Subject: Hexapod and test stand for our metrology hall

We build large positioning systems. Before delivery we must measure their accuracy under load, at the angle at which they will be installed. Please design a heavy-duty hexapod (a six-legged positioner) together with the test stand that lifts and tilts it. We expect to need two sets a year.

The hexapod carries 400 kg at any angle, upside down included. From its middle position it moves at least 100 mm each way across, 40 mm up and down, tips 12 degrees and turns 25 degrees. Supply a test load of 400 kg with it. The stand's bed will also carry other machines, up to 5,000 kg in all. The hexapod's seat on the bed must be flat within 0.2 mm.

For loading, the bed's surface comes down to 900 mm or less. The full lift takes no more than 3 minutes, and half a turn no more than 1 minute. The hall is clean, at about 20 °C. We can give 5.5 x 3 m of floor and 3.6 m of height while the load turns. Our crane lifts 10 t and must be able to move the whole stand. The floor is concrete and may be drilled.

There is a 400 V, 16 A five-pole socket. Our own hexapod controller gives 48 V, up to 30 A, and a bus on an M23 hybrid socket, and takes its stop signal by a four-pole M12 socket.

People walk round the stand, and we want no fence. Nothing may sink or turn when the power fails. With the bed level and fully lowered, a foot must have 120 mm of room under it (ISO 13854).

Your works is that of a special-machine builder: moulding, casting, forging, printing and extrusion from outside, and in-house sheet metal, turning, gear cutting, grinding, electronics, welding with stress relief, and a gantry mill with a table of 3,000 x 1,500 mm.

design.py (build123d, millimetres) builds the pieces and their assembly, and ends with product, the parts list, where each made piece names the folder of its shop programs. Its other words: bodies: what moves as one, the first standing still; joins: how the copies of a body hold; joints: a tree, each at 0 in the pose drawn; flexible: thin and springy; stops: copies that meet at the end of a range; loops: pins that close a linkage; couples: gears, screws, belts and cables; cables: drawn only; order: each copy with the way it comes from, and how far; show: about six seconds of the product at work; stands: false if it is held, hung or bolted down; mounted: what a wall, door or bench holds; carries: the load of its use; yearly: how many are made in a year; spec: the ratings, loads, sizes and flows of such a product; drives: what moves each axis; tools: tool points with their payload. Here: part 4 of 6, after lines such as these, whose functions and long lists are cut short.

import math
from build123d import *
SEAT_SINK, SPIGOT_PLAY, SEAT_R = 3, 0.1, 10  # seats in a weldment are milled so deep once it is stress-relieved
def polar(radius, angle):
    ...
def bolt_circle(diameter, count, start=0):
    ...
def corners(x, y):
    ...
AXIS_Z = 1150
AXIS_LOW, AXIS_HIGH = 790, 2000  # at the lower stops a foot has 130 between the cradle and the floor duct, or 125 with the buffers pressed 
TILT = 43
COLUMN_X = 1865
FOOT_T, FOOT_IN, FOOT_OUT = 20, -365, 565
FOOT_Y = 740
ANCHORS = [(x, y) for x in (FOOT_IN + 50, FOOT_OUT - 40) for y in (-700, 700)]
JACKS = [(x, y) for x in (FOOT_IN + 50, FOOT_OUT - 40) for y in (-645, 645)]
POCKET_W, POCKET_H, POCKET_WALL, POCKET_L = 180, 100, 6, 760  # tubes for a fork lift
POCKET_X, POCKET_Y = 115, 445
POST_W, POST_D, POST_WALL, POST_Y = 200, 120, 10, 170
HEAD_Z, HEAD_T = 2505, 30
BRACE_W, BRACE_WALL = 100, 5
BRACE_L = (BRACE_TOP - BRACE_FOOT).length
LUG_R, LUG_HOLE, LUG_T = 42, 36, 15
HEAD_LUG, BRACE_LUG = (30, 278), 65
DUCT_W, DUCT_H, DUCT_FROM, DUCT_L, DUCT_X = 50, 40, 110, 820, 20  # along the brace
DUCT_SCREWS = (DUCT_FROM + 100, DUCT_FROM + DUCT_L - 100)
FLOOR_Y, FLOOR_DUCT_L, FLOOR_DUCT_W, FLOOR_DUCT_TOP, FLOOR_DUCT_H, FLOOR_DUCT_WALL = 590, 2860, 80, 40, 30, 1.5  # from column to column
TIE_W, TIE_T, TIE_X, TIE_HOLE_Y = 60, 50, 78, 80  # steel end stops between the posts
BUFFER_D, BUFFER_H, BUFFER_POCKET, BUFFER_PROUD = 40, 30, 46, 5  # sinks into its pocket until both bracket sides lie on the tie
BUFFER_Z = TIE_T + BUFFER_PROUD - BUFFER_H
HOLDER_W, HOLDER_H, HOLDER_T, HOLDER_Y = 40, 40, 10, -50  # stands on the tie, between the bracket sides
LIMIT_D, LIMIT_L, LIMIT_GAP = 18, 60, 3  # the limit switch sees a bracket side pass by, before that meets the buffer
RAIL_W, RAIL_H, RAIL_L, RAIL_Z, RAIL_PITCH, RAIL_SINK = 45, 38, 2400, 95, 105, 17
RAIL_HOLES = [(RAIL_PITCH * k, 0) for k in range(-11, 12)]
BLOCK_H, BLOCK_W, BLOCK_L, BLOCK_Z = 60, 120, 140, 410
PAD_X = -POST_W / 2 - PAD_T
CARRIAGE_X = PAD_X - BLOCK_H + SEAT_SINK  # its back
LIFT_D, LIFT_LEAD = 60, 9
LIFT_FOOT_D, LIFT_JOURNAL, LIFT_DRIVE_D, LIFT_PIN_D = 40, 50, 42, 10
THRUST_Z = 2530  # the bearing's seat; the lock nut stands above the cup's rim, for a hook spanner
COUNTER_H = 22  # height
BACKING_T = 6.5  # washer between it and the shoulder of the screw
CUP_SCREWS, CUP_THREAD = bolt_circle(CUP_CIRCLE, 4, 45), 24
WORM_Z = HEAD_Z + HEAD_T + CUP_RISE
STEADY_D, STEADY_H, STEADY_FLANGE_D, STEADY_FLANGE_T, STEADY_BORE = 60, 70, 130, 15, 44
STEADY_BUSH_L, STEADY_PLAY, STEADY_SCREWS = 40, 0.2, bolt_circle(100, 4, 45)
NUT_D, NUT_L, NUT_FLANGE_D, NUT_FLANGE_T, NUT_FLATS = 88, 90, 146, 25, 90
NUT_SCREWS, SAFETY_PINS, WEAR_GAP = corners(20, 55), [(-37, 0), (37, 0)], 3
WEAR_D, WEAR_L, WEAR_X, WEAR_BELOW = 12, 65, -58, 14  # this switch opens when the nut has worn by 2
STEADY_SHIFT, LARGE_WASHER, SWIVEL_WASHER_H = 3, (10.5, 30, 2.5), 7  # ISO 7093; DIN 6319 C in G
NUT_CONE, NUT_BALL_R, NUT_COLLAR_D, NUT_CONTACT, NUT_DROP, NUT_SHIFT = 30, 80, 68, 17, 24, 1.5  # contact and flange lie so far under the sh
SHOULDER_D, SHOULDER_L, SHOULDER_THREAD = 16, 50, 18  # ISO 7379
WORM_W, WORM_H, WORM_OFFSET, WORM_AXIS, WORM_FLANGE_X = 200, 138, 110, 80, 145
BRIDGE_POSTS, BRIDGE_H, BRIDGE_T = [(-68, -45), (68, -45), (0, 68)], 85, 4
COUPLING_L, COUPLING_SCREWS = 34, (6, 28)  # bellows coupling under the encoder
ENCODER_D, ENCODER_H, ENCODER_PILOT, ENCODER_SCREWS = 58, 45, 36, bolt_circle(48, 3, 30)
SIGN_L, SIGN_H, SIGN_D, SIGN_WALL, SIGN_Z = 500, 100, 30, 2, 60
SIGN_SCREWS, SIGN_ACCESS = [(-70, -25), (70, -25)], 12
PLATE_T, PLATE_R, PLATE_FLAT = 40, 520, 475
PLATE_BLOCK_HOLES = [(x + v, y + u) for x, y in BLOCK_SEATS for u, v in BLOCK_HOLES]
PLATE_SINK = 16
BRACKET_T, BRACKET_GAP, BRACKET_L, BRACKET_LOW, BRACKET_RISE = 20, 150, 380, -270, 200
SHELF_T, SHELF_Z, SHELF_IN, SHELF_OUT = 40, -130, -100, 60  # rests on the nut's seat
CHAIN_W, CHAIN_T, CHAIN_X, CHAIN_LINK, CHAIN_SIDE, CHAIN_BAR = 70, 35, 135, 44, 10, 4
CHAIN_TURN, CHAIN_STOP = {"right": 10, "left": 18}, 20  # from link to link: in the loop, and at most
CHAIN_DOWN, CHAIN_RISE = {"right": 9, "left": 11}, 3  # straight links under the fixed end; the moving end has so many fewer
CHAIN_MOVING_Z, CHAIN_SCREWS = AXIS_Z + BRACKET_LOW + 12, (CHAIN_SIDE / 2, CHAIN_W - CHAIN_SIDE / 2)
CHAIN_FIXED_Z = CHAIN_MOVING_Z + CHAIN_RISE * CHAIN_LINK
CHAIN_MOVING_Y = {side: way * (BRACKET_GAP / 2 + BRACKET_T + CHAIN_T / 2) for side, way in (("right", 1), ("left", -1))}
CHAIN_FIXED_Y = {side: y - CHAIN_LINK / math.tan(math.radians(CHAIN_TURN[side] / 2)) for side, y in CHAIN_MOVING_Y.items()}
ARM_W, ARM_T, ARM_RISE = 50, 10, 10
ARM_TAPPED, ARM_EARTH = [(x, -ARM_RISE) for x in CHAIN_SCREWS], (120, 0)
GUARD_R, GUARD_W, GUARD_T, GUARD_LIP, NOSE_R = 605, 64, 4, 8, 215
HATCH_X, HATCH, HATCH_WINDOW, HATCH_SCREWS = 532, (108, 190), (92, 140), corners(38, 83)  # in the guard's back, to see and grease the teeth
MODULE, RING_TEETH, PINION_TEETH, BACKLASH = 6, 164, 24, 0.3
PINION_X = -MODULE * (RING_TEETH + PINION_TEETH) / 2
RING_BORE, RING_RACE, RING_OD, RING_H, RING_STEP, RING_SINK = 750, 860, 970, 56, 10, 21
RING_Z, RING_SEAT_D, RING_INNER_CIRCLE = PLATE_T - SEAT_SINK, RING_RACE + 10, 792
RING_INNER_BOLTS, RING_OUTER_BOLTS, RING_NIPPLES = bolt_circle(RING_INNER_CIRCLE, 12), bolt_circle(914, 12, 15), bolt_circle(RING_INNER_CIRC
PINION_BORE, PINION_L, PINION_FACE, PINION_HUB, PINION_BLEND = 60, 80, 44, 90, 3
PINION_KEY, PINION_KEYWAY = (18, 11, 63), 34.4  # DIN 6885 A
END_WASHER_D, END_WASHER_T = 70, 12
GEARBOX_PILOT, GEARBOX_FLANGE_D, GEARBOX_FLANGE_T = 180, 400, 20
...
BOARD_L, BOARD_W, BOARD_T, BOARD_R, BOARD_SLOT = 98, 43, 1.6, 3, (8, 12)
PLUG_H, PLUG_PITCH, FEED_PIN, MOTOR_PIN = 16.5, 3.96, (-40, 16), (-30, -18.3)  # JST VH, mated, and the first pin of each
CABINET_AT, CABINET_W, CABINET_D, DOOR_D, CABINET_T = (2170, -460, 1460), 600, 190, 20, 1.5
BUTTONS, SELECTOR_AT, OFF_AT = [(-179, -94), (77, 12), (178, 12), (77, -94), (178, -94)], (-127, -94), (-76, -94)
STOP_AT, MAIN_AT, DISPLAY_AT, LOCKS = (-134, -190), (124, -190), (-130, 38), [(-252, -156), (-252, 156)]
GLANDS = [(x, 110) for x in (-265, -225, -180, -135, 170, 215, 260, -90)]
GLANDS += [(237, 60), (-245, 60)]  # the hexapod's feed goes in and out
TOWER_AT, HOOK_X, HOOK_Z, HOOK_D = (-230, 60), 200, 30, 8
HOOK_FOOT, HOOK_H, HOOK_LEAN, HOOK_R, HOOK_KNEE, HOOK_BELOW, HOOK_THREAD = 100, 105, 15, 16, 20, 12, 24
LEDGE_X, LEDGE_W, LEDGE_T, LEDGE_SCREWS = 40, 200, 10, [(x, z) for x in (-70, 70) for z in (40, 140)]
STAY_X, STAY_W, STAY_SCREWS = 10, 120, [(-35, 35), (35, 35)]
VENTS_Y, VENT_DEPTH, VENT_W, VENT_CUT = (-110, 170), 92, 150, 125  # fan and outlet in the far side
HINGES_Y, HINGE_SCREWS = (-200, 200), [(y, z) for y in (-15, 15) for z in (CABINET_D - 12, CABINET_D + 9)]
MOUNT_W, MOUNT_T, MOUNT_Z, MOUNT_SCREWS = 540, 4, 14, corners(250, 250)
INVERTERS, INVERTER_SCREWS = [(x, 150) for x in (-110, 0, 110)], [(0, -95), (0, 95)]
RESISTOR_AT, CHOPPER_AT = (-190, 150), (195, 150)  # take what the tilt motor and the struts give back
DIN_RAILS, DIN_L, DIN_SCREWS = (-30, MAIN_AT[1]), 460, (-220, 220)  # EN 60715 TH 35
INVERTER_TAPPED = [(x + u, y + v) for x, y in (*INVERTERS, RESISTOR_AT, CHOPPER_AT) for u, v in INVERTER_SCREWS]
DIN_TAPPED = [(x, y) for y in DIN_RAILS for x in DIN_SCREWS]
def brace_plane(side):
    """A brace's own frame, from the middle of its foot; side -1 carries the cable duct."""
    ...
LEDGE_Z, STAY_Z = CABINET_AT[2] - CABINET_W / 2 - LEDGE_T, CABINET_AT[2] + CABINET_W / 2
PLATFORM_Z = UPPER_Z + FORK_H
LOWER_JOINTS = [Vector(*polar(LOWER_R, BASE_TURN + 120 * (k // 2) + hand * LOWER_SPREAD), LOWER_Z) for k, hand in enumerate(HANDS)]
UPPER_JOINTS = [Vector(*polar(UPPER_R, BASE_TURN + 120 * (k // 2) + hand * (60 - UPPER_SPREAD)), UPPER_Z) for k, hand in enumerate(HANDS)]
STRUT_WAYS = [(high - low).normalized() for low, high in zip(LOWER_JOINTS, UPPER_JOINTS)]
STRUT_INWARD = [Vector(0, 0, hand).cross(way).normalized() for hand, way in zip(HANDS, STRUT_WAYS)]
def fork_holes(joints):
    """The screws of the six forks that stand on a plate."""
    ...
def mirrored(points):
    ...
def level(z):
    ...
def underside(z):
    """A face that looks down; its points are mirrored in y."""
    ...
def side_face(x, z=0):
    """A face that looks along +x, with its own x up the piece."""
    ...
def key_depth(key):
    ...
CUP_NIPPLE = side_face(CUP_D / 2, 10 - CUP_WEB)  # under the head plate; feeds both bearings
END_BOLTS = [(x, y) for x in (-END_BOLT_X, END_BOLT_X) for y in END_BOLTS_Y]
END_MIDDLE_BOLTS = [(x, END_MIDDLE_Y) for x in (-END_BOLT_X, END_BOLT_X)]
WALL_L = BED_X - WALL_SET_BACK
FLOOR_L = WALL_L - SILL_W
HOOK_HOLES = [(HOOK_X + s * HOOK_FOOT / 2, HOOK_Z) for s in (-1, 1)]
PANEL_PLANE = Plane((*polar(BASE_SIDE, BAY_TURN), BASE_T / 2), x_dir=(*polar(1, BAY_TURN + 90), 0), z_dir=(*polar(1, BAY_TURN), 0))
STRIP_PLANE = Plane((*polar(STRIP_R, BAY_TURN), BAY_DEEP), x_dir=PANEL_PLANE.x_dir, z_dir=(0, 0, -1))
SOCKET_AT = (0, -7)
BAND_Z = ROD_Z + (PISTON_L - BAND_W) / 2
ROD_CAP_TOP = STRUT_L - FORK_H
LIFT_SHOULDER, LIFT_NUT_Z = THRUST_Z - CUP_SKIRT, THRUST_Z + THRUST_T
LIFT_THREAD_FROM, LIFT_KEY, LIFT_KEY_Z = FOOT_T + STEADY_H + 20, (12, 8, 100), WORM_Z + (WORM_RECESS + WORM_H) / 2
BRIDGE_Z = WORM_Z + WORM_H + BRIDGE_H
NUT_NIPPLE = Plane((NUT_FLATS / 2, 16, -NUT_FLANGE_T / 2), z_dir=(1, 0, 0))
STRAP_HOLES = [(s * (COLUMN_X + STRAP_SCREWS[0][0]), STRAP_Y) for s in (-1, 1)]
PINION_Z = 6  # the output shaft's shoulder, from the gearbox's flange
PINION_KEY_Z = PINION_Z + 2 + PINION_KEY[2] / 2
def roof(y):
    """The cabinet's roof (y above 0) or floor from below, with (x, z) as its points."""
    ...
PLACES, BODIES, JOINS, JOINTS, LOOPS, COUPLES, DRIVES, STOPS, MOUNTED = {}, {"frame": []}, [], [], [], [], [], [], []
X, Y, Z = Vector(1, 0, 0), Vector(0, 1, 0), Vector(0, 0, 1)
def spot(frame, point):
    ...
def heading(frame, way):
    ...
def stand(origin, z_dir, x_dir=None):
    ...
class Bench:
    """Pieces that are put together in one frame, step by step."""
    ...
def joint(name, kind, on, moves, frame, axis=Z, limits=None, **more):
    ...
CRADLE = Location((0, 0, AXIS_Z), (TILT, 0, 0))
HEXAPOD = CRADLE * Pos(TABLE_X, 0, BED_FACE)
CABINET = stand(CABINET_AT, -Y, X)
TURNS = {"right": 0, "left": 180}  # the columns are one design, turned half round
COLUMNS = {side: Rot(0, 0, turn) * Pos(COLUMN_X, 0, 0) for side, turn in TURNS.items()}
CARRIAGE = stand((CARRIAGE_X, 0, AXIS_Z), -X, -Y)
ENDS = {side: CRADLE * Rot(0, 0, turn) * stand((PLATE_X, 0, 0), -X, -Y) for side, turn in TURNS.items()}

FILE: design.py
STRUTS = [HEXAPOD * stand(at, way, inward) for at, way, inward in zip(LOWER_JOINTS, STRUT_WAYS, STRUT_INWARD)]
DUCT_BRACE = brace_plane(-1).location
ARMS = {side: stand((CHAIN_X, y - CHAIN_T / 2, CHAIN_FIXED_Z + ARM_RISE), -Y, X) for side, y in CHAIN_FIXED_Y.items()}
EARTH_LUGS = {side: arm * Pos(*ARM_EARTH, ARM_T + 0.7) for side, arm in ARMS.items()}
POST_CLIPS = [(-POST_Y, z) for z in (450, 750, 1050, 1400, 1900)] + [(-POST_Y - 20, z) for z in (1200, 1600, 2000, 2400)]
BRACE_CLIPS = (1200, 1700, 2150)
LIFT_RANGE = [AXIS_LOW - AXIS_Z, AXIS_HIGH - AXIS_Z]
TIES = [Pos(TIE_X, 0, AXIS_LOW + BRACKET_LOW - BUFFER_PROUD - TIE_T), Pos(TIE_X, 0, AXIS_HIGH + BUFFER_PROUD + TIE_T) * Rot(0, 180, 0)]
HOLDERS = [tie * stand((0, HOLDER_Y, TIE_T + HOLDER_H / 2), Y, X) for tie in TIES]
WEAR_REACH, LIMIT_REACH = SHELF_T + WEAR_BELOW, BRACKET_GAP / 2 - LIMIT_GAP + HOLDER_Y
LIFT_MOTOR = stand((WORM_FLANGE_X, WORM_OFFSET, WORM_Z + WORM_AXIS), X, Y) * Rot(0, 0, -90)
GEARBOX = CARRIAGE * Pos(PINION_X, 0, SEAT_SINK)
TILT_MOTOR = GEARBOX * stand(TILT_MOTOR_AT, Y, -X)
MAINS_PLUG, FEED_PLUG, STOP_PLUG = (COLUMNS["right"] * stand((x, FOOT_Y + 70, z), way) for x, z, way in ((400, 33, -X), (-100, 14, X), (-250, 7.5, -X)))

# what the drives give: motor torque (N m) and speed (rpm), gearing and efficiency
LIFT_MOTOR_TORQUE, LIFT_RPM, WORM_RATIO, WORM_YIELD, SCREW_YIELD = 14.7, 1430, 23, 0.8, 0.33
LIFT_FORCE = round(2000 * math.pi * LIFT_MOTOR_TORQUE * WORM_RATIO * WORM_YIELD * SCREW_YIELD / LIFT_LEAD, -3)
TILT_MOTOR_TORQUE, TILT_RPM, TILT_RATIO, TILT_YIELD = 7.4, 1420, 175 * RING_TEETH / PINION_TEETH, 0.88
STRUT_FORCE = round(2000 * math.pi * MOTOR_TORQUE * 0.9 / STRUT_LEAD, -1)


def column_weldment(side):
    """MAG fillet welds; stress-relieved, milled and painted afterwards."""
    bench = Bench(COLUMNS[side], "frame")
    foot = bench.put("Foot plate", Location())
    posts, pads, pockets = [], [], {}
    for s in (-1, 1):
        posts.append(bench.put("Post", Pos(0, s * POST_Y, FOOT_T) * Rot(0, 0, 90 - 90 * s), Z, 100, weld=foot))
        pads.append(bench.put("Rail pad", stand((-POST_W / 2, s * POST_Y, RAIL_Z + RAIL_L / 2), -X, Z), -X, 50, weld=posts[-1]))
        pockets[s] = bench.put("Fork pocket", stand((POCKET_X, s * POCKET_Y, FOOT_T + POCKET_H / 2), X, Y), Z, 100, weld=foot)
    for place, holder in zip(TIES, HOLDERS):
        tie = bench.put("Stop tie", place, X, 100, weld=posts)
        bench.put("Switch holder", holder, X, 100, weld=tie)
    braces = [bench.put(piece, brace_plane(s).location, Z, 100, weld=pockets[s]) for piece, s in (("Duct brace", -1), ("Plain brace", 1))]
    head = bench.put("Head plate", Pos(0, 0, HEAD_Z), Z, 100, weld=posts + braces)
    for s, tube in zip((-1, 1), braces):
        bench.put("Lifting lug", stand((HEAD_LUG[0], s * HEAD_LUG[1] + LUG_T / 2, HEAD_Z + HEAD_T + LUG_R), -Y, X), Z, 100, weld=head)
        bench.put("Lifting lug", brace_plane(s).location * stand((BRACE_W / 2 + LUG_R, -LUG_T / 2, BRACE_LUG), Y, Z), X, 100, weld=tube)
    bench.put("Chain arm", ARMS[side], -X, 100, weld=braces[0])
    if side == "right":
        for piece, x, z in (("Cabinet ledge", LEDGE_X, LEDGE_Z), ("Cabinet stay", STAY_X, STAY_Z)):
            bench.put(piece, Pos(CABINET_AT[0] - COLUMN_X + x, CABINET_AT[1], z), -Y, 100, weld=braces[0])
    MOUNTED.append(foot)
    return bench, posts[0], braces[0]


def carriage(side):
    driven = side == "left"
    kind = "Drive" if driven else "Idle"
    bench = Bench(COLUMNS[side], "carriages")
    plate = bench.put(f"{kind} carriage", CARRIAGE)
    sides = [bench.put("Bracket side", stand((CARRIAGE_X, y, AXIS_Z), -Y, X), X, 100, weld=plate) for y in (-BRACKET_GAP / 2, BRACKET_GAP / 2 + BRACKET_T)]
    bench.put("Nut shelf", Pos(0, 0, AXIS_Z + SHELF_Z), -Z, 200, weld=sides)
    guard = CARRIAGE * Pos(0, 0, PLATE_T)
    back = bench.put(f"{kind} guard back", guard, -X, 100, weld=plate)
    bands = [bench.put("Guard band", guard, -X, 100, weld=back)]
    bands.append(bench.put("Nose band", guard, -X, 100, weld=[back, *bands]) if driven else bench.put("Guard band", guard * Rot(0, 0, 180), -X, 100, weld=[back, *bands]))
    face = bench.put(f"{kind} guard face", guard * Pos(0, 0, GUARD_W), -X, 100, weld=bands)
    bench.put("Guard seal", guard * Pos(0, 0, GUARD_W + GUARD_T), -X, 50, glue=face)
    bench.row("Wear switch", level(AXIS_Z + SHELF_Z + SHELF_T), [(WEAR_X, 0)], travel=700)
    bench.row("Grease nipple", CARRIAGE * underside(0).location, mirrored(RING_NIPPLES), travel=20)
    if driven:
        hatch = guard * Pos(HATCH_X, 0, 0) * underside(0).location
        bench.put("Guard hatch", hatch, X, 60)
        bench.row("Cap screw M5x8", hatch * Pos(0, 0, GUARD_T), HATCH_SCREWS)
    else:
        bench.unit([("Slip ring", CARRIAGE), ("Slip ring rotor", COLUMNS[side].inverse() * ENDS[side], "cradle")], X, 450)
        bench.row("Cap screw M6x20", CARRIAGE * underside(-6).location, SLIP_SCREWS)
        bench.put("Reader sleeve", CARRIAGE * Pos(*READER_WAY, PLATE_T - SLEEVE_L), -X, 50, press=plate)
        bench.put("Angle reader", guard, -X, 100)
        bench.row("Cap screw M3x16", guard * Pos(0, 0, 10), READER_SCREWS)
    return bench, sides


def tilt_disc(side):
    bench, front = Bench(ENDS[side], "cradle"), DISC_Z + DISC_T
    disc = bench.put("Tilt disc", Pos(0, 0, DISC_Z))
    for k in range(RIB_COUNT):
        bench.put("Disc rib", Rot(0, 0, 360 * k / RIB_COUNT) * stand((RIB_FROM, RIB_T / 2, front), -Y, X), Z, 100, weld=disc)
    for place in setting_places():
        bench.put("Setting lug", place, Z, 100, weld=disc)
    trunnion = bench.put("Trunnion", Pos(0, 0, TRUNNION_Z), Z, 50)
    bench.row("Cap screw M12x30", underside(DISC_Z + TRUNNION_SCREW_Z), TRUNNION_SCREWS, travel=50)
    bench.row("Drive dog", level(front - DOG_SINK), DOGS, travel=50)
    bench.row("Cap screw M20x50", underside(DISC_Z - SEAT_SINK), DOGS)
    bench.put("Access plug", Pos(*DISC_ACCESS, front), Z, 30, press=disc)
    if side == "right":
        hub = bench.put("Slip ring hub", Pos(0, 0, DISC_Z), -Z, 50)
        bench.row("Cap screw M6x20", underside(DISC_Z - HUB_FLANGE_T), HUB_SCREWS, travel=90)
        bench.put("Angle ring", Pos(0, 0, PLATE_T + 1), -Z, 60, glue=hub)
    return bench, trunnion


def coupling_ring(side):
    bench = Bench(ENDS[side], "cradle")
    ring = bench.put("Coupling ring", Pos(0, 0, COUPLING_Z))
    outer, _ = bench.unit([("Pivot outer ring", Pos(0, 0, PIVOT_Z)), ("Pivot inner ring", Pos(0, 0, PIVOT_Z))], Z, 80)
    JOINS.append([outer, ring, "press"])
    bench.put("Bore circlip", Pos(0, 0, PIVOT_Z + PIVOT_C / 2), Z, 50, snap=ring)
    for at in COUPLING_DOWELS:
        bench.put("Dowel 20x60", Pos(*at, COUPLING_Z + COUPLING_T - COUPLING_DOWEL_L / 2), Z, 40, press=ring)
    return bench


def setting_places():
    """Two lugs beside the cheek and one in its window; their screws are locked finger-tight, and take up the play of the dogs."""
    front, out = DISC_Z + DISC_T, CHEEK_W / 2 + SETTING_GAP
    return [stand((out, SETTING_SIDE, front), X, Y), stand((-out, SETTING_SIDE, front), -X, -Y), stand((0, SETTING_TOP, front), Y, -X)]


def tilt_drive():
    bench = Bench(COLUMNS["left"], "carriages")
    mesh = 180 / PINION_TEETH - (TILT - 180) % (360 / RING_TEETH) * RING_TEETH / PINION_TEETH  # a gap of the pinion meets a tooth of the ring
    shaft = GEARBOX * Rot(0, 0, mesh)
    names = bench.unit([("Tilt gearbox", GEARBOX), ("Tilt output", shaft, "pinion"), ("Tilt motor", TILT_MOTOR), ("Tilt motor cowl", TILT_MOTOR * Pos(0, 0, 220))], None, 0)
    key = side_face(PINION_BORE / 2 - key_depth(PINION_KEY), PINION_KEY_Z).location
    bench.put("Key 18x11x63", shaft * key, Vector(heading(shaft, X)), 30, "pinion")
    pinion = bench.put("Pinion", shaft * Pos(0, 0, PINION_Z), -X, 100, "pinion")
    bench.put("End washer", shaft * Pos(0, 0, PINION_Z + PINION_L - END_WASHER_T), -X, 30, "pinion")
    screw, = bench.row("Countersunk screw M12x35", shaft * Pos(0, 0, PINION_Z + PINION_L), body="pinion")
    JOINS.append([screw, names[1], "glue"])  # thread locker
    joint("pinion", "hinge", "carriages", "pinion", COLUMNS["left"] * GEARBOX)
    torque = round(TILT_MOTOR_TORQUE * TILT_RATIO * TILT_YIELD, -2)
    DRIVES.append({"joint": "tilt", "by": names[:2], "rated": torque, "peak": round(torque / TILT_YIELD**2, -2), "speed": round(6 * TILT_RPM / TILT_RATIO, 1), "brake": True})
    return bench, pinion


def head_drive(bench, side, screw, spindle):
    """Bearing, gear motor, encoder and sign on a column's head."""
    bench.put("Backing washer", Pos(0, 0, LIFT_SHOULDER), Z, 340, screw)
    under = Pos(0, 0, LIFT_SHOULDER + BACKING_T + COUNTER_H) * Rot(180, 0, 0)
    *_, washer = bench.unit([("Counter bearing housing washer", under), ("Counter bearing balls", under, screw), ("Counter bearing shaft washer", under, screw)], Z, 340)
    bench.put("Cup ring", Pos(0, 0, HEAD_Z + HEAD_T), Z, 240)
    cup = bench.put("Thrust cup", Pos(0, 0, THRUST_Z), Z, 340)
    bench.row("Grease nipple", Pos(0, 0, THRUST_Z) * CUP_NIPPLE.location, travel=20)
    outer, inner = bench.unit([("Thrust bearing outer ring", Pos(0, 0, THRUST_Z)), ("Thrust bearing inner ring", Pos(0, 0, THRUST_Z), screw)], Z, 300)
    JOINS.extend([[outer, cup, "press"], [inner, spindle, "press"], [washer, spindle, "press"]])
    bench.put("Lock nut KMT10", Pos(0, 0, LIFT_NUT_Z), Z, 260, screw)
    bench.put("Key 12x8x100", side_face(LIFT_DRIVE_D / 2 - key_depth(LIFT_KEY), LIFT_KEY_Z).location, X, 30, screw)
    gear_motor = bench.unit([("Lift gearbox", Pos(0, 0, WORM_Z)), ("Lift output", Pos(0, 0, WORM_Z), screw), ("Lift motor", LIFT_MOTOR), ("Lift motor cowl", LIFT_MOTOR * Pos(0, 0, 250))], Z, 200)
    bench.row("Swivel washer", underside(HEAD_Z), CUP_SCREWS, travel=80, then=[X * -400])
    bench.row("Cap screw M10x80", underside(HEAD_Z - SWIVEL_WASHER_H), CUP_SCREWS, travel=165, then=[X * -400])
    bench.row("Standoff", level(WORM_Z + WORM_H), BRIDGE_POSTS, travel=20)
    bench.put("Bellows coupling", Pos(0, 0, BRIDGE_Z - 55), Z, 40, screw)
    bridge = Bench(bench.frame * Pos(0, 0, BRIDGE_Z), "frame")
    bridge.put("Encoder bridge", Location())
    bridge.unit([("Lift encoder", Pos(0, 0, BRIDGE_T)), ("Lift encoder shaft", Pos(0, 0, -33), screw)], Z, 60)
    bridge.row("Cap screw M3x10", underside(0), mirrored(ENCODER_SCREWS))
    bench.fit(f"{side} encoder", bridge, Z, 60)
    bench.row("Set screw M4x8", Plane.YZ.offset(LIFT_PIN_D / 2 + 8), [(0, BRIDGE_Z - 55 + z) for z in COUPLING_SCREWS], screw, 120)
    bench.row("Cap screw M6x12", level(BRIDGE_Z + BRIDGE_T), BRIDGE_POSTS)
    sign = stand((-WORM_W / 2 - SIGN_D / 2, 0, WORM_Z + SIGN_Z), -X, -Y)
    bench.put("Sign bar", sign, -X, 60)
    bench.row("Cap screw M6x12", sign * Pos(0, 0, SIGN_WALL - SIGN_D / 2), SIGN_SCREWS, travel=45)
    return gear_motor[:2]


CHAIN_BENDS = {side: [0] * (CHAIN_DOWN[side] + 1) + [turn] * (180 // turn) + [0] * (CHAIN_DOWN[side] - CHAIN_RISE) for side, turn in CHAIN_TURN.items()}


def chain_links(side):
    """The body and the place of each link, from the column to the carriage."""
    places = [stand((CHAIN_X + CHAIN_W / 2, CHAIN_FIXED_Y[side], CHAIN_FIXED_Z + CHAIN_LINK / 2), X, -Z)]
    for bend in CHAIN_BENDS[side][1:]:
        places.append(places[-1] * Pos(CHAIN_LINK, 0, 0) * Rot(0, 0, bend))
    return ["frame", *[f"{side} chain {k}" for k in range(1, len(places) - 1)], "carriages"], places


def energy_chain(bench, side):
    chain, (bodies, places) = Bench(bench.frame, "frame"), chain_links(side)
    chain.put("Chain end", places[0])
    for k in range(1, len(places)):
        last, pin = k == len(places) - 1, bench.frame * places[k]
        chain.put("Chain end" if last else "Chain link", places[k], body=bodies[k])
        chain.steps[-1]["in_place"] = "opened"  # its sides are sprung over the last link's pins
        if last:
            LOOPS.append({"between": bodies[-2:], "at": spot(pin, (0, 0, 0)), "axis": heading(pin, Z)})
        else:
            joint(bodies[k], "hinge", bodies[k - 1], bodies[k], pin, Z, [end * CHAIN_STOP - CHAIN_BENDS[side][k] for end in (-1, 1)], limp=True)
    bench.fit(f"{side} energy chain", chain, X, 100)
    for end, way in ((0, Y), (-1, Y * math.copysign(1, CHAIN_MOVING_Y[side]))):
        middle = (places[end] * Pos(CHAIN_LINK / 2, 0, -CHAIN_W / 2)).position
        bench.row("Cap screw M5x45", stand(middle + way * CHAIN_T / 2, way, X), [(x, 0) for x in CHAIN_SCREWS], bodies[end], 100, [X * 500])


def column(hall, side):
    bench, screw = Bench(COLUMNS[side], "frame"), f"{side} screw"
    bench.steps = hall.steps
    weldment, post, tube = column_weldment(side)
    bench.fit(f"{side} column", weldment, *((Z, 100) if side == "left" else ()))
    MOUNTED.extend(bench.row("Floor anchor", level(0), ANCHORS, travel=60))
    bench.row("Washer M20", level(FOOT_T), ANCHORS, travel=50)
    bench.row("Nut M20", level(FOOT_T + 3), ANCHORS, travel=50)
    bench.row("Nut M16", level(FOOT_T), JACKS, travel=30)
    bench.row("Hexagon bolt M16x40", level(40), JACKS)
    for s in (-1, 1):
        rail = stand((PAD_X, s * POST_Y, RAIL_Z + RAIL_L / 2), -X, Z)
        _, *blocks = bench.unit([("Rail", rail), *[("Runner block", stand((PAD_X, s * POST_Y, AXIS_Z + z), -X, Z * z), "carriages") for z in (-BLOCK_Z, BLOCK_Z)]], -X, 100)
        covered = [p for p in RAIL_HOLES if abs(abs(RAIL_Z + RAIL_L / 2 + p[0] - AXIS_Z) - BLOCK_Z) < BLOCK_L / 2 + 20]
        seats = rail * Pos(0, 0, RAIL_H - RAIL_SINK)
        bench.row("Cap screw M12x35", seats, [p for p in RAIL_HOLES if p not in covered], travel=500)
        bench.row("Cap screw M12x35", seats, covered, travel=500, aside={name: [0, 0, 3 * RAIL_PITCH] for name in blocks})
    buffers = []
    for place, holder in zip(TIES, HOLDERS):
        buffers += bench.row("Stop buffer", place * Pos(0, 0, BUFFER_Z), [(0, TIE_HOLE_Y)], travel=50)
        bench.row("Proximity switch", holder, travel=30)
    steady = bench.put("Screw steady", Pos(0, 0, FOOT_T), Z, 100)
    bench.row("Large washer M10", level(FOOT_T + STEADY_FLANGE_T), STEADY_SCREWS, travel=70)
    bench.row("Cap screw M10x35", level(FOOT_T + STEADY_FLANGE_T + LARGE_WASHER[2]), STEADY_SCREWS)
    bench.put("Steady bush", Pos(0, 0, FOOT_T + STEADY_H - STEADY_BUSH_L), Z, 60, press=steady)
    nut_place = Pos(0, 0, AXIS_Z + SHELF_Z - NUT_DROP)
    spindle, nut, _ = bench.unit([("Lift screw", Location(), screw), ("Lift nut", nut_place, "carriages"), ("Safety nut", nut_place * Pos(0, 0, -NUT_L), "carriages")], Z, 2600)
    bench.put("Nut seat", Pos(0, 0, AXIS_Z + SHELF_Z), Z, 1800, "carriages")
    gear_motor = head_drive(bench, side, screw, spindle)
    group, sides = carriage(side)
    bench.fit(f"{side} carriage", group, -X, 500)
    bench.row("Cap screw M12x40", CARRIAGE * Pos(0, 0, PLATE_T - PLATE_SINK), PLATE_BLOCK_HOLES, "carriages", 500)
    bench.row("Shoulder screw", underside(AXIS_Z + SHELF_Z - SHOULDER_L), NUT_SCREWS, "carriages", 170, then=[X * 600])
    bench.row("Grease nipple", nut_place * NUT_NIPPLE.location, body="carriages", travel=20)
    end = COLUMNS[side].inverse() * ENDS[side]
    kind = "Drive" if side == "left" else "Idle"
    _, gear = bench.unit([(f"{kind} inner ring", CARRIAGE * Pos(0, 0, RING_Z), "carriages"), (f"{kind} outer ring", end * Pos(0, 0, RING_Z), "cradle")], -X, 120)
    bench.row("Cap screw M20x50", CARRIAGE * Pos(0, 0, DISC_Z - RING_STEP - RING_SINK), RING_INNER_BOLTS, "carriages", 400)
    if side == "left":
        drive, pinion = tilt_drive()
        bench.fit("tilt drive", drive, X, 95)
        for s in (-1, 1):
            flange = GEARBOX * underside(-GEARBOX_FLANGE_T).location
            bench.row("Hexagon bolt M16x45", flange, [p for p in GEARBOX_BOLTS if p[1] * s > 0], "carriages", then=[Vector(heading(flange, Y * s)) * 800])
        COUPLES.append({"follows": "pinion", "drive": "tilt", "ratio": -RING_TEETH / PINION_TEETH, "between": [pinion, gear]})
    bench.put("Cable duct", DUCT_BRACE * Pos(DUCT_X, -BRACE_W / 2, DUCT_FROM), -Y, 80)
    bench.row("Cap screw M5x8", DUCT_BRACE * Plane.XZ.offset(BRACE_W / 2 + 2).location, [(DUCT_X, z) for z in DUCT_SCREWS], travel=55)
    for y, z in POST_CLIPS:
        bench.put("Small cable clip", stand((POST_W / 2, y, z), X, Z), X, 20, glue=post)
    for z in BRACE_CLIPS:
        bench.put("Large cable clip", DUCT_BRACE * side_face(BRACE_W / 2, z).location, X, 20, glue=tube)
    bench.put("Toothed washer", ARMS[side] * Pos(*ARM_EARTH, ARM_T), -Y, 20)
    bench.put("Earth lug", EARTH_LUGS[side], -Y, 20)
    bench.row("Cap screw M6x10", EARTH_LUGS[side] * Pos(0, 0, 1))
    energy_chain(bench, side)
    joint(screw, "hinge", "frame", screw, COLUMNS[side] * Pos(0, 0, THRUST_Z))
    COUPLES.append({"follows": screw, "drive": "lift", "ratio": -360 / LIFT_LEAD, "between": [spindle, nut], "unit": True})
    STOPS.extend({"joint": "lift", "at": at, "between": [sides[1], buffer]} for at, buffer in zip(LIFT_RANGE, buffers))
    return gear_motor


def cheek(hall, side):
    bench = Bench(ENDS[side], "cradle")
    bench.steps = hall.steps
    disc, trunnion = tilt_disc(side)
    bench.fit(f"{side} disc", disc, Z, 150)
    bench.row("Cap screw M16x40", level(DISC_Z + DISC_T - DISC_SINK), RING_OUTER_BOLTS, travel=500)
    washers = (0, SUPPORT_T) if side == "left" else ()
    for z in washers:
        bench.put("Support washer", Pos(0, 0, TRUNNION_Z + TRUNNION_SHOULDER + z), Z, 80)
    bench.fit(f"{side} coupling", coupling_ring(side), Z, 200)
    for z in washers:
        bench.put("Support washer", Pos(0, 0, PIVOT_Z + PIVOT_B / 2 + z), Z, 80)
    bench.put("Shaft circlip", Pos(0, 0, TRUNNION_Z + SHAFT_CLIP_Z), Z, 50, snap=trunnion)
    plates, back = Bench(ENDS[side], "cradle"), COUPLING_Z + COUPLING_T
    middle = plates.put("Cheek", Pos(0, 0, back))
    plates.put("Cheek wing", Pos(0, 0, back), X, 100, weld=middle)  # bevelled butt welds, ground flush
    plates.put("Cheek wing", Pos(0, 0, back + CHEEK_T) * Rot(0, 180, 0), -X, 100, weld=middle)
    bench.fit(f"{side} cheek", plates, Z, 100)
    bench.row("Cap screw M20x50", level(back + CHEEK_T - CHEEK_SINK), COUPLING_BOLTS, travel=500)
    bolts = [("Hexagon bolt M20x70", 70, SETTING_GAP)] * 2 + [("Window bolt", 130, SETTING_TOP - WINDOW_LOW)]
    for place, (bolt, length, gap) in zip(setting_places(), bolts):
        bench.row("Nut M20", place * Pos(0, SETTING_HOLE, SETTING_T), travel=30, then=[Z * 400])
        bench.row(bolt, place * Pos(0, SETTING_HOLE, length - gap), travel=length + 2, then=[Z * 400])


LOBES = {t: Pos(TABLE_X, 0, BED_UNDER) * Rot(0, 0, 90 - 90 * t) for t in (-1, 1)}
BED_ENDS = {s: stand((s * (BED_X + END_T), 0, 0), X * -s, Y * -s) for s in (-1, 1)}
CONDUIT = stand((0, *END_CABLE), X, Y)


def on_wall(t, x):
    """A plate that stands out of a wall under a lobe, with its middle at x."""
    return LOBES[t] * stand((x - BED_WALL / 2, BED_W / 2, 0), X, Y)


def bed_box():
    """Welded upside down on its top plates, the floor last."""
    bench = Bench(CRADLE, "cradle")
    tops = [bench.put("Bed top middle", Pos(TABLE_X, 0, BED_UNDER))]
    for piece, way in (("Bed top left", -X), ("Bed top right", X)):
        tops.append(bench.put(piece, Pos(TABLE_X, 0, BED_UNDER), way, 100, weld=tops[0]))
    under = lambda x: tops[0] if abs(x - TABLE_X) <= TABLE_SEAM else tops[1 + (x > 0)]
    ribs = {x: bench.put("Bed rib", stand((x - BED_WALL / 2, 0, BED_UNDER - BED_RIB_H / 2), X, Y), -Z, 100, weld=under(x)) for x in BED_RIBS}
    conduit = bench.put("Bed conduit", CONDUIT, X, BED_X - CONDUIT_END, weld=[rib for x, rib in ribs.items() if x > CONDUIT_END])
    walls = {}
    for s, t in corners(1, 1):
        beside = [rib for x, rib in ribs.items() if x * s > 0] + [wall for (_, v), wall in walls.items() if v == t]
        walls[s, t] = bench.put("Bed wall", stand((s * WALL_L / 2, t * BED_RIB_W / 2, (BED_UNDER + BED_LOW) / 2), Y * t, X), Y * t, 100, weld=[tops[0], under(s * BED_X), *beside])
        bench.put("Gusset cleat", on_wall(t, s * t * (GUSSET_X - BED_WALL)), Y * t, 100, weld=walls[s, t])
    sills = []
    for s in (-1, 1):
        half, sides = Rot(0, 0, 90 - 90 * s), [walls[s, 1], walls[s, -1]]
        sills.append(bench.put("Bed sill", half * Pos(WALL_L, 0, BED_LOW), -Z, 100, weld=sides))
        bench.put("Bed floor", half * Pos(FLOOR_L / 2, 0, BED_LOW), -Z, 100, weld=[*sides, sills[-1]])
    return bench, tops, sills, conduit


def knee(t):
    """Tacked while it is screwed to its cleats."""
    bench = Bench(CRADLE, "cradle")
    slope = stand((0, BED_W / 2 + 10 + GUSSET_OUT / 2, -GUSSET_H / 2), (0, GUSSET_H, -GUSSET_OUT), X)
    apron = bench.put("Table apron", LOBES[t] * slope)
    for x in (-GUSSET_X, GUSSET_X):
        bench.put("Table gusset", on_wall(t, x), Y * -t, 100, weld=apron)
    return bench


def bed():
    bench, (box, tops, sills, conduit) = Bench(CRADLE, "cradle"), bed_box()
    bench.fit("bed box", box)
    for t, name in ((-1, "front"), (1, "rear")):
        bench.put("Table lobe", LOBES[t], Z, 60)
        bench.row("Cap screw M12x30", LOBES[t] * underside(0).location, mirrored(LAP_SCREWS))
        bench.fit(f"{name} knee", knee(t), Y * t, 400)
        for s in (-1, 1):
            bench.row("Cap screw M12x30", LOBES[t] * stand((s * (GUSSET_X + BED_WALL / 2), BED_W / 2, 0), X * s, Y), [(y, s * z) for y, z in CLEAT_SCREWS])
    for (s, end), top, sill in zip(BED_ENDS.items(), tops[1:], sills):
        for at in EDGE_SILL_SCREWS:
            bench.put("Sill spacer", end * Pos(*at, END_T), X * s, 30, glue=sill)
        for at in EDGE_DOWELS:
            bench.put("Dowel 12x40", end * Pos(*at, END_T - DOWEL_IN), X * s, 30, press=top)
        plate = bench.put("End plate", end, X * s, 100)
        bench.row("Cap screw M16x50", end * underside(EDGE_SINK).location, mirrored(EDGE_SCREWS))
    bench.put("Conduit sleeve", CONDUIT * Pos(0, 0, CONDUIT_END), -X, 40, press=conduit)
    bench.put("Conduit sleeve", CONDUIT * Pos(0, 0, BED_X + END_T - SLEEVE_L), X, 40, press=plate)
    bench.put("Bed sleeve", Pos(TABLE_X + BED_CABLE[0], BED_CABLE[1], BED_UNDER), Z, 60, press=tops[0])
    for x, y in BASE_DOWELS:
        bench.put("Dowel 12x40", Pos(TABLE_X + x, y, BED_FACE - DOWEL_IN), Z, 30, press=tops[0])
    return bench

def universal_joint(bench, z, out, n):
    """The joint at one end of a strut; out points away from the strut."""
    end, inner, outer = ("lower", f"strut {n}", "cradle") if out < 0 else ("upper", f"rod {n}", "platform")
    cross_body, centre = f"{end} cross {n}", Pos(0, 0, z)
    near = centre * stand((0, 0, 0), Z * out, Y)
    far = bench.frame.inverse() * HEXAPOD * stand((LOWER_JOINTS if out < 0 else UPPER_JOINTS)[n - 1], Z * -out, STRUT_INWARD[n - 1])

    def bearings(yoke, body, pins):
        """Both bearings are pressed on before either plug goes in: the anvil bears on the far pin's end, through the open ear."""
        for way, pin in zip((X, -X), pins):
            seat, side = yoke * stand(way * PLUG_X, -way, Z), Vector(heading(yoke, way))
            _, ring = bench.unit([("Joint bearing outer ring", seat, body), ("Joint bearing inner ring", seat, cross_body)], side, 30)
            JOINS.append([ring, pin, "press"])
        for way in (X, -X):
            bench.row("Screw plug", yoke * stand(way * PLUG_X, way, Z), body=body, travel=20)
            lock = yoke * Pos(way * PLUG_LOCK_X + Z * SCREW_PLUG_D / 2)
            bench.unit([("Plug lock screw", lock, body), ("Plug lock tip", lock, body)], Vector(heading(yoke, Z)), 7)

    bench.put("Strut fork", near, Z * out, 30, inner)
    bench.row("Cap screw M6x20", near * Pos(0, 0, -FORK_FLOOR - FORK_SINK), FORK_SCREWS, inner)
    cross = bench.put("Joint cross", centre, Z * out, 50, cross_body)
    bearings(near, inner, [bench.put("Through pin", centre * stand(Y * -THROUGH_PIN_L / 2, Y), Y, 90, cross_body, press=cross)] * 2)
    bench.put("Plate fork", far, Vector(heading(far, -Z)), 80, outer)
    bearings(far, outer, [bench.put("Half pin", centre * stand(way * PIN_D / 2, way), way, 45, cross_body, press=cross) for way in (X, -X)])


def strut(n):
    frame, fixed, screw, moving = STRUTS[n - 1], f"strut {n}", f"screw {n}", f"rod {n}"
    bench = Bench(frame, fixed)
    housing = bench.put("Motor housing", Location())
    for z in (BEARING_Z + BEARING_B, BEARING_Z):
        bench.unit([("Screw bearing outer ring", Pos(0, 0, z)), ("Screw bearing inner ring", Pos(0, 0, z), screw)], -Z, 130)
    bench.put("Bearing cover", underside(BEARING_Z).location, -Z, 110)
    bench.row("Countersunk screw M4x16", underside(BEARING_Z - COVER_T), COVER_SCREWS, travel=110)
    low_stop = bench.put("Stop ring", Pos(0, 0, RECESS_Z), Z, 240, glue=housing)
    piston = Bench(frame, moving)
    rod = piston.put("Rod", Location())
    piston.put("Guide band", Pos(0, 0, BAND_Z))
    piston.steps[-1]["in_place"] = "opened"
    high_stop = piston.put("Stop ring", Pos(0, 0, ROD_Z + PISTON_L), Z, 250, glue=rod)
    for angle in range(0, 360, 360 // MAGNET_COUNT):
        piston.put("Switch magnet", Pos(0, 0, MAGNET_Z) * Rot(0, 0, angle), Vector(*polar(1, angle)), 20, glue=rod)
    spindle, nut = piston.unit([("Ball screw", Location(), screw), ("Ball nut", underside(ROD_Z).location)], -Z, 160)
    piston.row("Cap screw M4x12", underside(BALL_NUT_Z + BALL_NUT_SINK), ROD_SCREWS)
    bench.fit(f"piston {n}", piston, Z, 170)
    bench.put("Key 5x5x20", side_face(BEARING_ID / 2 - key_depth(ROTOR_KEY), ROTOR_KEY_Z).location, body=screw, path=[X * 6, Z * -100])
    sleeve = bench.put("Rotor sleeve", Location(), -Z, 110, screw)
    stator, _, _, rotor = bench.unit([("Stator", Pos(0, 0, STATOR_Z)), ("End winding", Pos(0, 0, STATOR_Z + STACK)), ("End winding", underside(STATOR_Z).location), ("Rotor", Pos(0, 0, SLEEVE_Z), screw)], -Z, 100)
    JOINS.extend([[stator, housing, "glue"], [rotor, sleeve, "glue"]])
    bench.put("Lock nut KMK2", Pos(0, 0, SLEEVE_Z - SCREW_LOCK_H), -Z, 60, screw)
    bench.put("Key 3x3x12", side_face(BRAKE_BORE / 2 - key_depth(BRAKE_KEY), BRAKE_KEY_Z).location, body=screw, path=[X * 5, Z * -40])
    bench.put("Encoder magnet", Pos(0, 0, BALL_SCREW_END - 2.5), -Z, 20, screw, glue=spindle)
    cap = Bench(frame, fixed)
    cap.put("Strut cap", Location())
    cap.put("Strut encoder", Pos(0, 0, CAP_POCKET_Z), Z, 30)
    cap.row("Cap screw M3x10", level(CAP_POCKET_Z + KIT_T), KIT_SCREWS)
    cap.unit([("Brake", Pos(0, 0, CAP_TOP)), ("Brake disc", Pos(0, 0, CAP_TOP), screw)], Z, 30)
    cap.row("Cap screw M3x35", level(CAP_TOP + BRAKE_L), BRAKE_SCREWS)
    bench.fit(f"cap {n}", cap, -Z, 60)
    guide = Bench(frame, fixed)
    tube = guide.put("Guide tube", Location())
    bush = guide.put("Rod bush", Pos(0, 0, GUIDE_STOP), Z, 60, press=tube)
    guide.put("Snap ring", Pos(0, 0, SNAP_Z), Z, 20, snap=tube)
    guide.put("Wiper", Pos(0, 0, GUIDE_TOP - WIPER_T), Z, 20, press=tube)
    guide.put("Switch board", side_face(GROOVE_X, SWITCH_BOARD_Z).location, X, 30, glue=tube)
    guide.put("Groove cover", Location(), X, 30, glue=tube)
    bench.fit(f"guide {n}", guide, Z, 330)
    bench.row("Cap screw M6x150", underside(CAP_FLANGE_Z), TIE_SCREWS)
    bench.put("Rod cap", Location(), Z, 30, moving)
    bench.row("Cap screw M4x20", level(ROD_CAP_TOP - ROD_CAP_SINK), ROD_SCREWS, moving, 30)
    flat = side_face(FLAT_X, BOX_Z).location
    box = bench.put("Strut box", flat, X, 40)
    bench.put("Lead bush", flat * stand((BOX_ROOM / 2, *BOX_GLAND), X), Z, 10, press=box)
    board = Bench(frame * flat, fixed)
    card = board.put("Drive board", Pos(0, 0, BOX_LEDGE))
    for plug, pin, turn in (("Feed plug", FEED_PIN, 0), ("Motor plug", MOTOR_PIN, 90)):
        board.put(plug, Pos(*pin, BOX_LEDGE + BOARD_T) * Rot(0, 0, turn), Z, 20, solder=card)
    bench.fit(f"board {n}", board, X, 40)
    bench.row("Gland M12", flat * stand((-BOX_L / 2, *BOX_GLAND), -X), travel=15)
    bench.row("Board spacer", flat * Pos(0, 0, BOX_LEDGE + BOARD_T), BOX_SCREWS, travel=30)
    bench.put("Box lid", flat * Pos(0, 0, BOX_H), X, 20)
    bench.row("Cap screw M3x40", flat * Pos(0, 0, BOX_H + LID_T), BOX_SCREWS)
    universal_joint(bench, 0, -1, n)
    universal_joint(bench, STRUT_L, 1, n)

    top = frame * Pos(0, 0, STRUT_L)
    # these joints have no stops: their ranges cover the platform's travels, which the controller limits
    joint(f"lean {n}", "hinge", "cradle", f"lower cross {n}", frame, X, [-15, 15])
    joint(f"sway {n}", "hinge", f"lower cross {n}", fixed, frame, Y, [-18, 18])
    joint(f"strut {n}", "turn-slide", fixed, moving, frame * Pos(0, 0, GUIDE_STOP), Z, [-STROKE_IN, STROKE_OUT])
    joint(screw, "hinge", fixed, screw, frame * Pos(0, 0, BEARING_Z + BEARING_B))
    joint(f"upper sway {n}", "hinge", moving, f"upper cross {n}", top, Y, [-25, 25])
    if n == 1:
        joint("upper lean 1", "hinge", "upper cross 1", "platform", top, X, [-25, 25])
    else:  # the two bearings of the platform's fork close the loop
        LOOPS.extend({"between": [f"upper cross {n}", "platform"], "at": spot(top, X * x), "axis": heading(top, X)} for x in (-30, 30))
    # the rod's twist adds up to 0.17 to its stroke, which the controller takes out
    COUPLES.append({"follows": screw, "drive": f"strut {n}.slide", "ratio": -360 / STRUT_LEAD, "between": [spindle, nut], "unit": True})
    DRIVES.append({"joint": f"strut {n}.slide", "by": [stator, rotor], "rated": STRUT_FORCE, "peak": round(1.4 * STRUT_FORCE, -1), "speed": 20, "brake": True})
    STOPS.extend([{"joint": f"strut {n}.slide", "at": -STROKE_IN, "between": [nut, low_stop]}, {"joint": f"strut {n}.slide", "at": STROKE_OUT, "between": [high_stop, bush]}])
    return bench


def hexapod():
    bench = Bench(HEXAPOD, "cradle")
    base = bench.put("Hexapod base", Location())
    panel = PANEL_PLANE.location
    strip = bench.put("Distributor", STRIP_PLANE.location, -Z, 60)
    bench.row("Cap screw M4x20", STRIP_PLANE.offset(STRIP_EAR), STRIP_SCREWS, travel=60)
    for x in (*FUSES, RELEASE_FUSE):
        bench.put("Blade fuse" if x in FUSES else "Release fuse", STRIP_PLANE.location * stand((x, 12, 8), Y, X), PANEL_PLANE.z_dir, 60, press=strip)
    for at in BASE_CABLES:
        bench.put("Base sleeve", Pos(*at, CHANNEL_DEEP), Z, 40, press=base)
    cover = Bench(HEXAPOD * panel, "cradle")
    cover.put("Connector panel", Location())
    cover.put("Base socket", Pos(*SOCKET_AT, PANEL_T), Z, 30)
    cover.put("Socket nut", Pos(*SOCKET_AT, -4), -Z, 30)
    bench.fit("connector", cover, PANEL_PLANE.z_dir, 40)
    bench.row("Cap screw M4x10", panel * Pos(0, 0, PANEL_T), PANEL_SCREWS)
    for n in range(1, 7):
        bench.fit(f"leg {n}", strut(n), Z, 100)
    bench.row("Cap screw M6x60", underside(FORK_PLATE_SINK), mirrored(fork_holes(LOWER_JOINTS)))
    top = Bench(HEXAPOD * Pos(0, 0, PLATFORM_Z), "platform")
    platform = top.put("Platform", Location())
    for at in PLATFORM_DOWELS:
        top.put("Dowel 12x40", Pos(*at, PLATFORM_T - DOWEL_IN), Z, 30, press=platform)
    bench.fit("top plate", top, Z, 100)
    bench.row("Cap screw M6x60", level(PLATFORM_Z + PLATFORM_T - FORK_PLATE_SINK), fork_holes(UPPER_JOINTS), "platform")
    return bench


def door():
    bench, front = Bench(CABINET, "frame"), CABINET_D + DOOR_D
    leaf = bench.put("Door", Location())
    bench.put("Door gasket", underside(front - CABINET_T).location, -Z, 30, glue=leaf)
    bench.put("Operator panel", Pos(*DISPLAY_AT, front), Z, 50, snap=leaf)
    for plate, operator, contacts, points in (("Legend plate", "Push button", "Contact block", BUTTONS), ("Legend plate", "Selector switch", "Contact block", [SELECTOR_AT]),
                                              ("Legend plate", "Off button", "Contact block", [OFF_AT]), ("Stop collar", "Emergency stop", "Contact block", [STOP_AT]),
                                              ("Main switch plate", "Main switch knob", "Ring nut M22", [MAIN_AT]), ("Lock plate", "Lock insert", "Lock cam", LOCKS)):
        bench.row(plate, level(front), points, travel=10)
        bench.row(operator, level(front + 2), points, travel=30)
        bench.row(contacts, underside(front - CABINET_T), mirrored(points), travel=30)
    return bench


DEVICES = [("Circuit protector", -218, 0), ("PLC", -150, 0), ("Safety relay", -70, 0), ("Contactor", -25, 0), ("Contactor", 25, 0), ("Contactor", 75, 0),
           ("Feed contactor", 125, 0), ("Power supply", 185, 0),
           ("Circuit breaker", 12, 1), ("Circuit breaker", 68, 1), ("Main switch", MAIN_AT[0], 1), ("Circuit breaker", 180, 1), ("Terminal row", -122, 1)]


def cabinet(hall):
    bench, half = Bench(CABINET, "frame"), CABINET_W / 2
    bench.steps = hall.steps
    box, inside = bench.put("Enclosure", Location(), Z, 250), {"travel": 40, "then": [Z * 250]}
    hook = Bench(CABINET, "frame")
    hook.put("Cable hook", Pos(HOOK_X, half, HOOK_Z))
    hook.row("Nut M8", roof(half + 6.8), HOOK_HOLES, travel=HOOK_THREAD)
    bench.fit("hook", hook, Y, 30)
    bench.row("Nut M8", roof(half - CABINET_T), HOOK_HOLES, **inside)
    bench.row("Cap screw M8x12", stand((LEDGE_X, CABINET_T - half, 0), Y, X), [(x, -z) for x, z in LEDGE_SCREWS], **inside)
    bench.row("Cap screw M8x12", roof(half - CABINET_T), [(STAY_X + x, z) for x, z in STAY_SCREWS], **inside)
    bench.row("Gland M20", roof(-half), GLANDS, travel=15)
    bench.row("Gland nut", stand((0, CABINET_T - half, 0), Y, X), mirrored(GLANDS), **inside)
    tower = stand((TOWER_AT[0], half, TOWER_AT[1]), Y)
    bench.unit([("Tower foot", tower), ("Tower lamp", tower * Pos(0, 0, 30)), ("Tower sounder", tower * Pos(0, 0, 95))], Y, 30)
    bench.row("Ring nut M22", roof(half - CABINET_T), [TOWER_AT], **inside)
    plate, face = Bench(CABINET, "frame"), MOUNT_Z + MOUNT_T
    plate.put("Mounting plate", Pos(0, 0, MOUNT_Z))
    plate.row("Inverter", level(face), INVERTERS, travel=30)
    plate.row("Brake resistor", level(face), [RESISTOR_AT], travel=30)
    plate.row("Brake chopper", level(face), [CHOPPER_AT], travel=30)
    plate.row("Cap screw M4x8", level(face + 3), INVERTER_TAPPED)
    rails = plate.row("DIN rail", level(face), [(0, y) for y in DIN_RAILS], travel=30)
    plate.row("Cap screw M4x8", level(face + 1), DIN_TAPPED)
    for piece, x, k in DEVICES:
        plate.put(piece, Pos(x, DIN_RAILS[k], face), Z, 30, snap=rails[k])
    bench.fit("switchgear", plate, Z, 200)
    bench.row("Cap screw M8x12", level(face), MOUNT_SCREWS)
    for piece, y in zip(("Filter fan", "Outlet filter"), VENTS_Y):
        bench.put(piece, stand((half, y, VENT_DEPTH), X, -Z), X, 60, snap=box)
    bench.fit("door", door(), path=[X * 8, Z * 100])
    for y in HINGES_Y:
        hinge = stand((half, y, 0), X, Y)
        bench.put("Door hinge", hinge, X, 20)
        bench.row("Tapping screw 4.2x9.5", hinge * Pos(0, 0, 2), HINGE_SCREWS)


def whole():
    hall = Bench(Location(), "frame")
    joint("lift", "slide", "frame", "carriages", Pos(COLUMN_X + PAD_X, POST_Y, AXIS_Z), Z, LIFT_RANGE)
    joint("tilt", "hinge", "carriages", "cradle", Pos(-DISC_X, 0, AXIS_Z), X, after={"lift": 300})  # endless, once raised
    gear_motors = [column(hall, side) for side in TURNS]
    force, speed = len(gear_motors) * LIFT_FORCE, round(LIFT_RPM / WORM_RATIO * LIFT_LEAD / 60, 1)
    DRIVES.append({"joint": "lift", "by": gear_motors[0], "rated": force, "peak": 1.5 * force, "speed": speed, "brake": True})
    hall.put("Floor duct", Pos(0, FLOOR_Y, 0), Z, 100)
    hall.row("Cap screw M5x8", Pos(0, FLOOR_Y, FOOT_T + FLOOR_DUCT_WALL), STRAP_HOLES)
    for side in TURNS:
        cheek(hall, side)
    cradle = Bench(CRADLE, "cradle")
    cradle.steps = hall.steps
    cradle.fit("bed", bed(), Y, 1800)  # the idle cheek floats back to let it in
    for side, end in ENDS.items():
        inside = CRADLE.inverse() * end * Pos(0, 0, PLATE_X - BED_X)
        for s in (-1, 1):
            out = Vector(heading(inside, X * s)) * 300
            cradle.row("Cap screw M20x50", inside * Pos(0, 0, -END_SINK), [p for p in END_BOLTS if p[0] * s > 0], travel=80, then=[out])
            cradle.row("Hexagon bolt M24x80", inside, [p for p in END_MIDDLE_BOLTS if p[0] * s > 0], then=[out])
    table = Bench(HEXAPOD, "cradle")
    table.steps = hall.steps
    table.fit("hexapod", hexapod(), Z, 300)
    for x, y in BASE_SCREWS:
        table.row("Cap screw M12x60", level(BASE_T - BASE_SINK), [(x, y)], travel=85, then=[Vector(-x, -y), Z * 900])
    table.put("Base plug", PANEL_PLANE.location * Pos(*SOCKET_AT, PANEL_T + 9), PANEL_PLANE.z_dir, 30)
    for k in range(2):
        layer = Pos(0, 0, PLATFORM_Z + PLATFORM_T + k * (SHIM_T + WEIGHT_T)) * Rot(0, 0, 60 - 60 * k)
        table.put("Weight shim", layer * Rot(0, 0, 60), Z, 100, "platform")
        table.put("Test weight", layer * Pos(0, 0, SHIM_T), Z, 100, "platform")
        table.row("Hexagon bolt M20x100", layer * Pos(0, 0, SHIM_T + WEIGHT_T - WEIGHT_RECESS), WEIGHT_BOLTS, "platform")
    cabinet(hall)
    hall.put("Mains plug", MAINS_PLUG, Z, 100)
    hall.put("Base plug", FEED_PLUG, Z, 100)
    hall.put("Stop plug", STOP_PLUG, Z, 100)
    return hall.steps


ORDER = whole()


def copies(piece, solid):
    return [place * solid for place in PLACES[piece]]


# ================================================================ cables
# 400 V, 16 A: CEE plug, main switch, then for each of the three inverters a breaker and a contactor. The inverters (5.6 A, 150 % for a minute)
#   feed the two lift motors (5 A) and the tilt motor (2.6 A); each motor's cable also carries its brake, from the inverter's brake output.
#   The tilt inverter has a brake resistor; the lift screws lock themselves and give nothing back.
#   The tilt inverter stops and closes the brake once its motor passes rated torque, or 1.3 times that on the way back.
# 24 V, 10 A: power supply, a protector with eight channels of 2 A, terminal row, then PLC, panel, buttons, signal tower, fan, both lift
#   encoders, four limit switches, two wear switches and the angle reader. Encoders and reader have two channels each.
#   The fail-safe PLC holds both carriages level and commands the inverters by bus. Lift and tilt move only while a button is held.
# Stop: the button drops the safety relay. So does the PLC, if the carriages stand 3 apart, if height and angle would leave under 120 between
#   cradle and floor duct, or if a limit or wear switch opens. The relay opens the three contactors, the inverters' torque-off inputs and both poles
#   of the feed contactor, and tells the hexapod's controller through the stop lead. Every brake then closes.
# 48 V, 30 A and bus: from the hexapod's own controller to the feed contactor's first pole, which also drops with the main switch; on through the
#   right energy chain and the slip ring to the base's socket and its fuse block (7.5 A for each strut cable of 0.75 mm2), and to each drive board
#   (J1, fuse 6.3 A). There it feeds only the motor's bridges (J2, 4.2 A, 5.9 A peak). The brake chopper lies behind the contactor, so it holds this
#   rail under 53 V in a stop too: the load gives back 150 W on its way down, and six struts at their rated force 730 W for 9 s.
# 48 V release line, 1.5 A: from the contactor's second pole by the same way, on a core and a ring of its own (fuse 3 A; 0.5 A on each board).
#   It alone feeds the brake (J3, 0.2 A, by a FET), the gates' 12 V and the logic, which reads Hall sensors and encoder (J4) and the switch board (J5).
#   No motor can feed it back, so with the contactor open the brakes close and the bridges are off, whatever the firmware does.
# Earth: the mains cable's core goes to the enclosure's stud, and from there to the door's and to the terminal row. From there a lead goes
#   to a lug on each column, and each motor's cable has its own core.
CABLES = []
POWER_D, SIGNAL_D, STRUT_CABLE_D, WIRE_D, LOOM_BEND = 11, 5, 6.5, 4, 45
# each strut's cable lies in a service loop under its strut, twice as long as the way from gland to sleeve at the ends of the lower joint's ranges
LOOP_AT, LOOP_RISE, LOOP_BEND, LOOP_LEAD = (385, 44), 45, 33, 90
BLACK, GREY, GREEN = "black rubber", "#9a9ca2 rubber", "#6f9a3a rubber"
RIGHT, LEFT = COLUMNS["right"], COLUMNS["left"]


def placed(frame, *points):
    return [(frame * Pos(point)).position for point in points]


def legs(corners):
    return [b - a for a, b in zip(corners, corners[1:])]


def run(body, corners, bend=LOOM_BEND):
    """Straight runs between corners, which are rounded as far as the runs allow."""
    spans = legs(corners)
    room = [span.length * (0.99 if k in (0, len(spans) - 1) else 0.495) for k, span in enumerate(spans)]
    points = [(corners[0], spans[0])]
    for k, (come, go) in enumerate(zip(spans, spans[1:])):
        reach = min(bend * math.tan(math.radians(come.get_angle(go) / 2)), *room[k:k + 2])
        if reach > 0.5:
            points += [(corners[k + 1] - come.normalized() * reach, come), (corners[k + 1] + go.normalized() * reach, go)]
    return [[body, [round(v, 2) for v in at], [round(v, 4) for v in way.normalized()]] for at, way in points + [(corners[-1], spans[-1])]]


def lane(corners, aside):
    """The corners of one cable in a loom."""
    ways, mitred = [span.normalized() for span in legs(corners)], [corners[0] + aside]
    for at, come, go in zip(corners[1:], ways, ways[1:]):
        middle = (come + go).normalized()
        mitred.append(at + aside - come * (aside.dot(middle) / come.dot(middle)))
        aside -= middle * 2 * aside.dot(middle)
    return mitred + [corners[-1] + aside]


def cable(d, finish, *runs):
    CABLES.append({"d": d, "finish": finish, "through": sum(runs, [])})


def in_chain(side, x):
    bodies, places = chain_links(side)
    return [[body, spot(COLUMNS[side] * place, (CHAIN_LINK / 2, 0, x)), heading(COLUMNS[side] * place, X)] for body, place in zip(bodies, places)]


def over_chain(side, x, z):
    """Down into the chain's fixed end."""
    return placed(COLUMNS[side], *[(CHAIN_X + CHAIN_W / 2 + x, CHAIN_FIXED_Y[side], height) for height in (z, CHAIN_FIXED_Z + 10)])


def out_of_chain(side, x, z):
    """Up out of its moving end, in the column's frame."""
    return [(CHAIN_X + CHAIN_W / 2 + x, CHAIN_MOVING_Y[side], height) for height in (CHAIN_MOVING_Z + 10, z)]


def gland(k, inside, drop, lane=(0, 0)):
    """From a place in the cabinet out through one of its glands."""
    x, z = GLANDS[k][0] + lane[0], GLANDS[k][1] + lane[1]
    return placed(CABINET, *inside, (x, 50 - CABINET_W / 2, z), (x, -CABINET_W / 2 - drop, z))


def in_duct(side, z, x=0, depth=22):
    return placed(COLUMNS[side] * DUCT_BRACE, (DUCT_X + x, -BRACE_W / 2 - depth, z))


def terminal(k):
    """From the underside of the terminal row."""
    return [(14 * k - 188, DIN_RAILS[1] - 28, 36), (14 * k - 188, DIN_RAILS[1] - 55, 36)]


DUCT_TOP, OUTLET_Z, UNDER_TIE = DUCT_FROM + DUCT_L, 158, AXIS_Z - 60  # on the carriage, cables pass under the upper stop and its switch
GLAND_LANES, MAINS_END = bolt_circle(6, 3, 90), (MAIN_AT[0] + 14, MAIN_AT[1] + 14, 88)
TRUNK = [*in_duct("right", DUCT_TOP + 45), *in_duct("right", 16),
         *placed(RIGHT, (330, -500, 136), (330, -330, 136), (420, -230, 36), (520, -130, 36), (520, FLOOR_Y, 36), (FOOT_IN, FLOOR_Y, 36), (FOOT_IN - 60, FLOOR_Y, FLOOR_DUCT_H / 2)),
         *placed(LEFT, (FOOT_IN - 60, -FLOOR_Y, FLOOR_DUCT_H / 2), (FOOT_IN, -FLOOR_Y, 36), (450, -FLOOR_Y, 36), (450, -FLOOR_Y, 130)), *in_duct("left", 70), *in_duct("left", DUCT_TOP + 45)]


def trunk(x, y):
    """Down the right duct, over the floor behind the cradle and up the left duct."""
    return lane(TRUNK, Vector(heading(DUCT_BRACE, (x, y, 0))))


def to_lift_motor(side):
    frame, face = COLUMNS[side], BRACE_W / 2 + POWER_D / 2 + 1
    box = spot(LIFT_MOTOR, (0, -143, 118))
    if side == "left":  # it hangs in a loop under the head
        over = [(345, -310, HEAD_Z - 40), (330, -110, HEAD_Z - 45), (360, -40, HEAD_Z - 5), (360, -40, box[2] - 60), (330, -130, box[2])]
    else:
        over = [(360, -335, HEAD_Z - 60), (360, -335, box[2] - 50)]
    return placed(frame * DUCT_BRACE, (face, 0, DUCT_TOP + 170), (face, 0, BRACE_L - 160)) + placed(frame, *over, (box[0], -150, box[2]), box)


def to_sensors(side):
    """From the post's outer face to the lower and upper limit switch and to the encoder."""
    x, level_z = POST_W / 2 + SIGNAL_D / 2 + 1, (1100, 1110, 1120)
    back, height = HOLDER_Y + LIMIT_L - LIMIT_REACH, TIE_T + HOLDER_H / 2  # the leads cross the bracket's way behind the tie's face
    tails = [placed(tie, (out, 15, 20), (out, 15, height), (0, 15, height), (0, back, height)) for tie, out in zip(TIES, (38, -38))]
    plug = Vector(70, 0, BRIDGE_Z + BRIDGE_T + 28)
    ways = [[(x, -POST_Y, level_z[0]), (x, -POST_Y, tails[0][0].Z + 40), (x + 12, -140, tails[0][0].Z), *tails[0]],
            [(x, -POST_Y, level_z[1]), (x, -POST_Y, tails[1][0].Z - 40), (x + 12, -140, tails[1][0].Z), *tails[1]],
            [(x, -POST_Y - 20, level_z[2]), (x, -POST_Y - 20, HEAD_Z - 5), (x, -385, HEAD_Z - 5), (x, -385, HEAD_Z + HEAD_T + 20), (280, -90, HEAD_Z + HEAD_T + 20), (280, -70, plug.Z - 110), (230, -20, plug.Z), plug + X * 60, plug]]
    return [placed(COLUMNS[side], (x, -POST_Y - 100, z), *way) for z, way in zip(level_z, ways)]
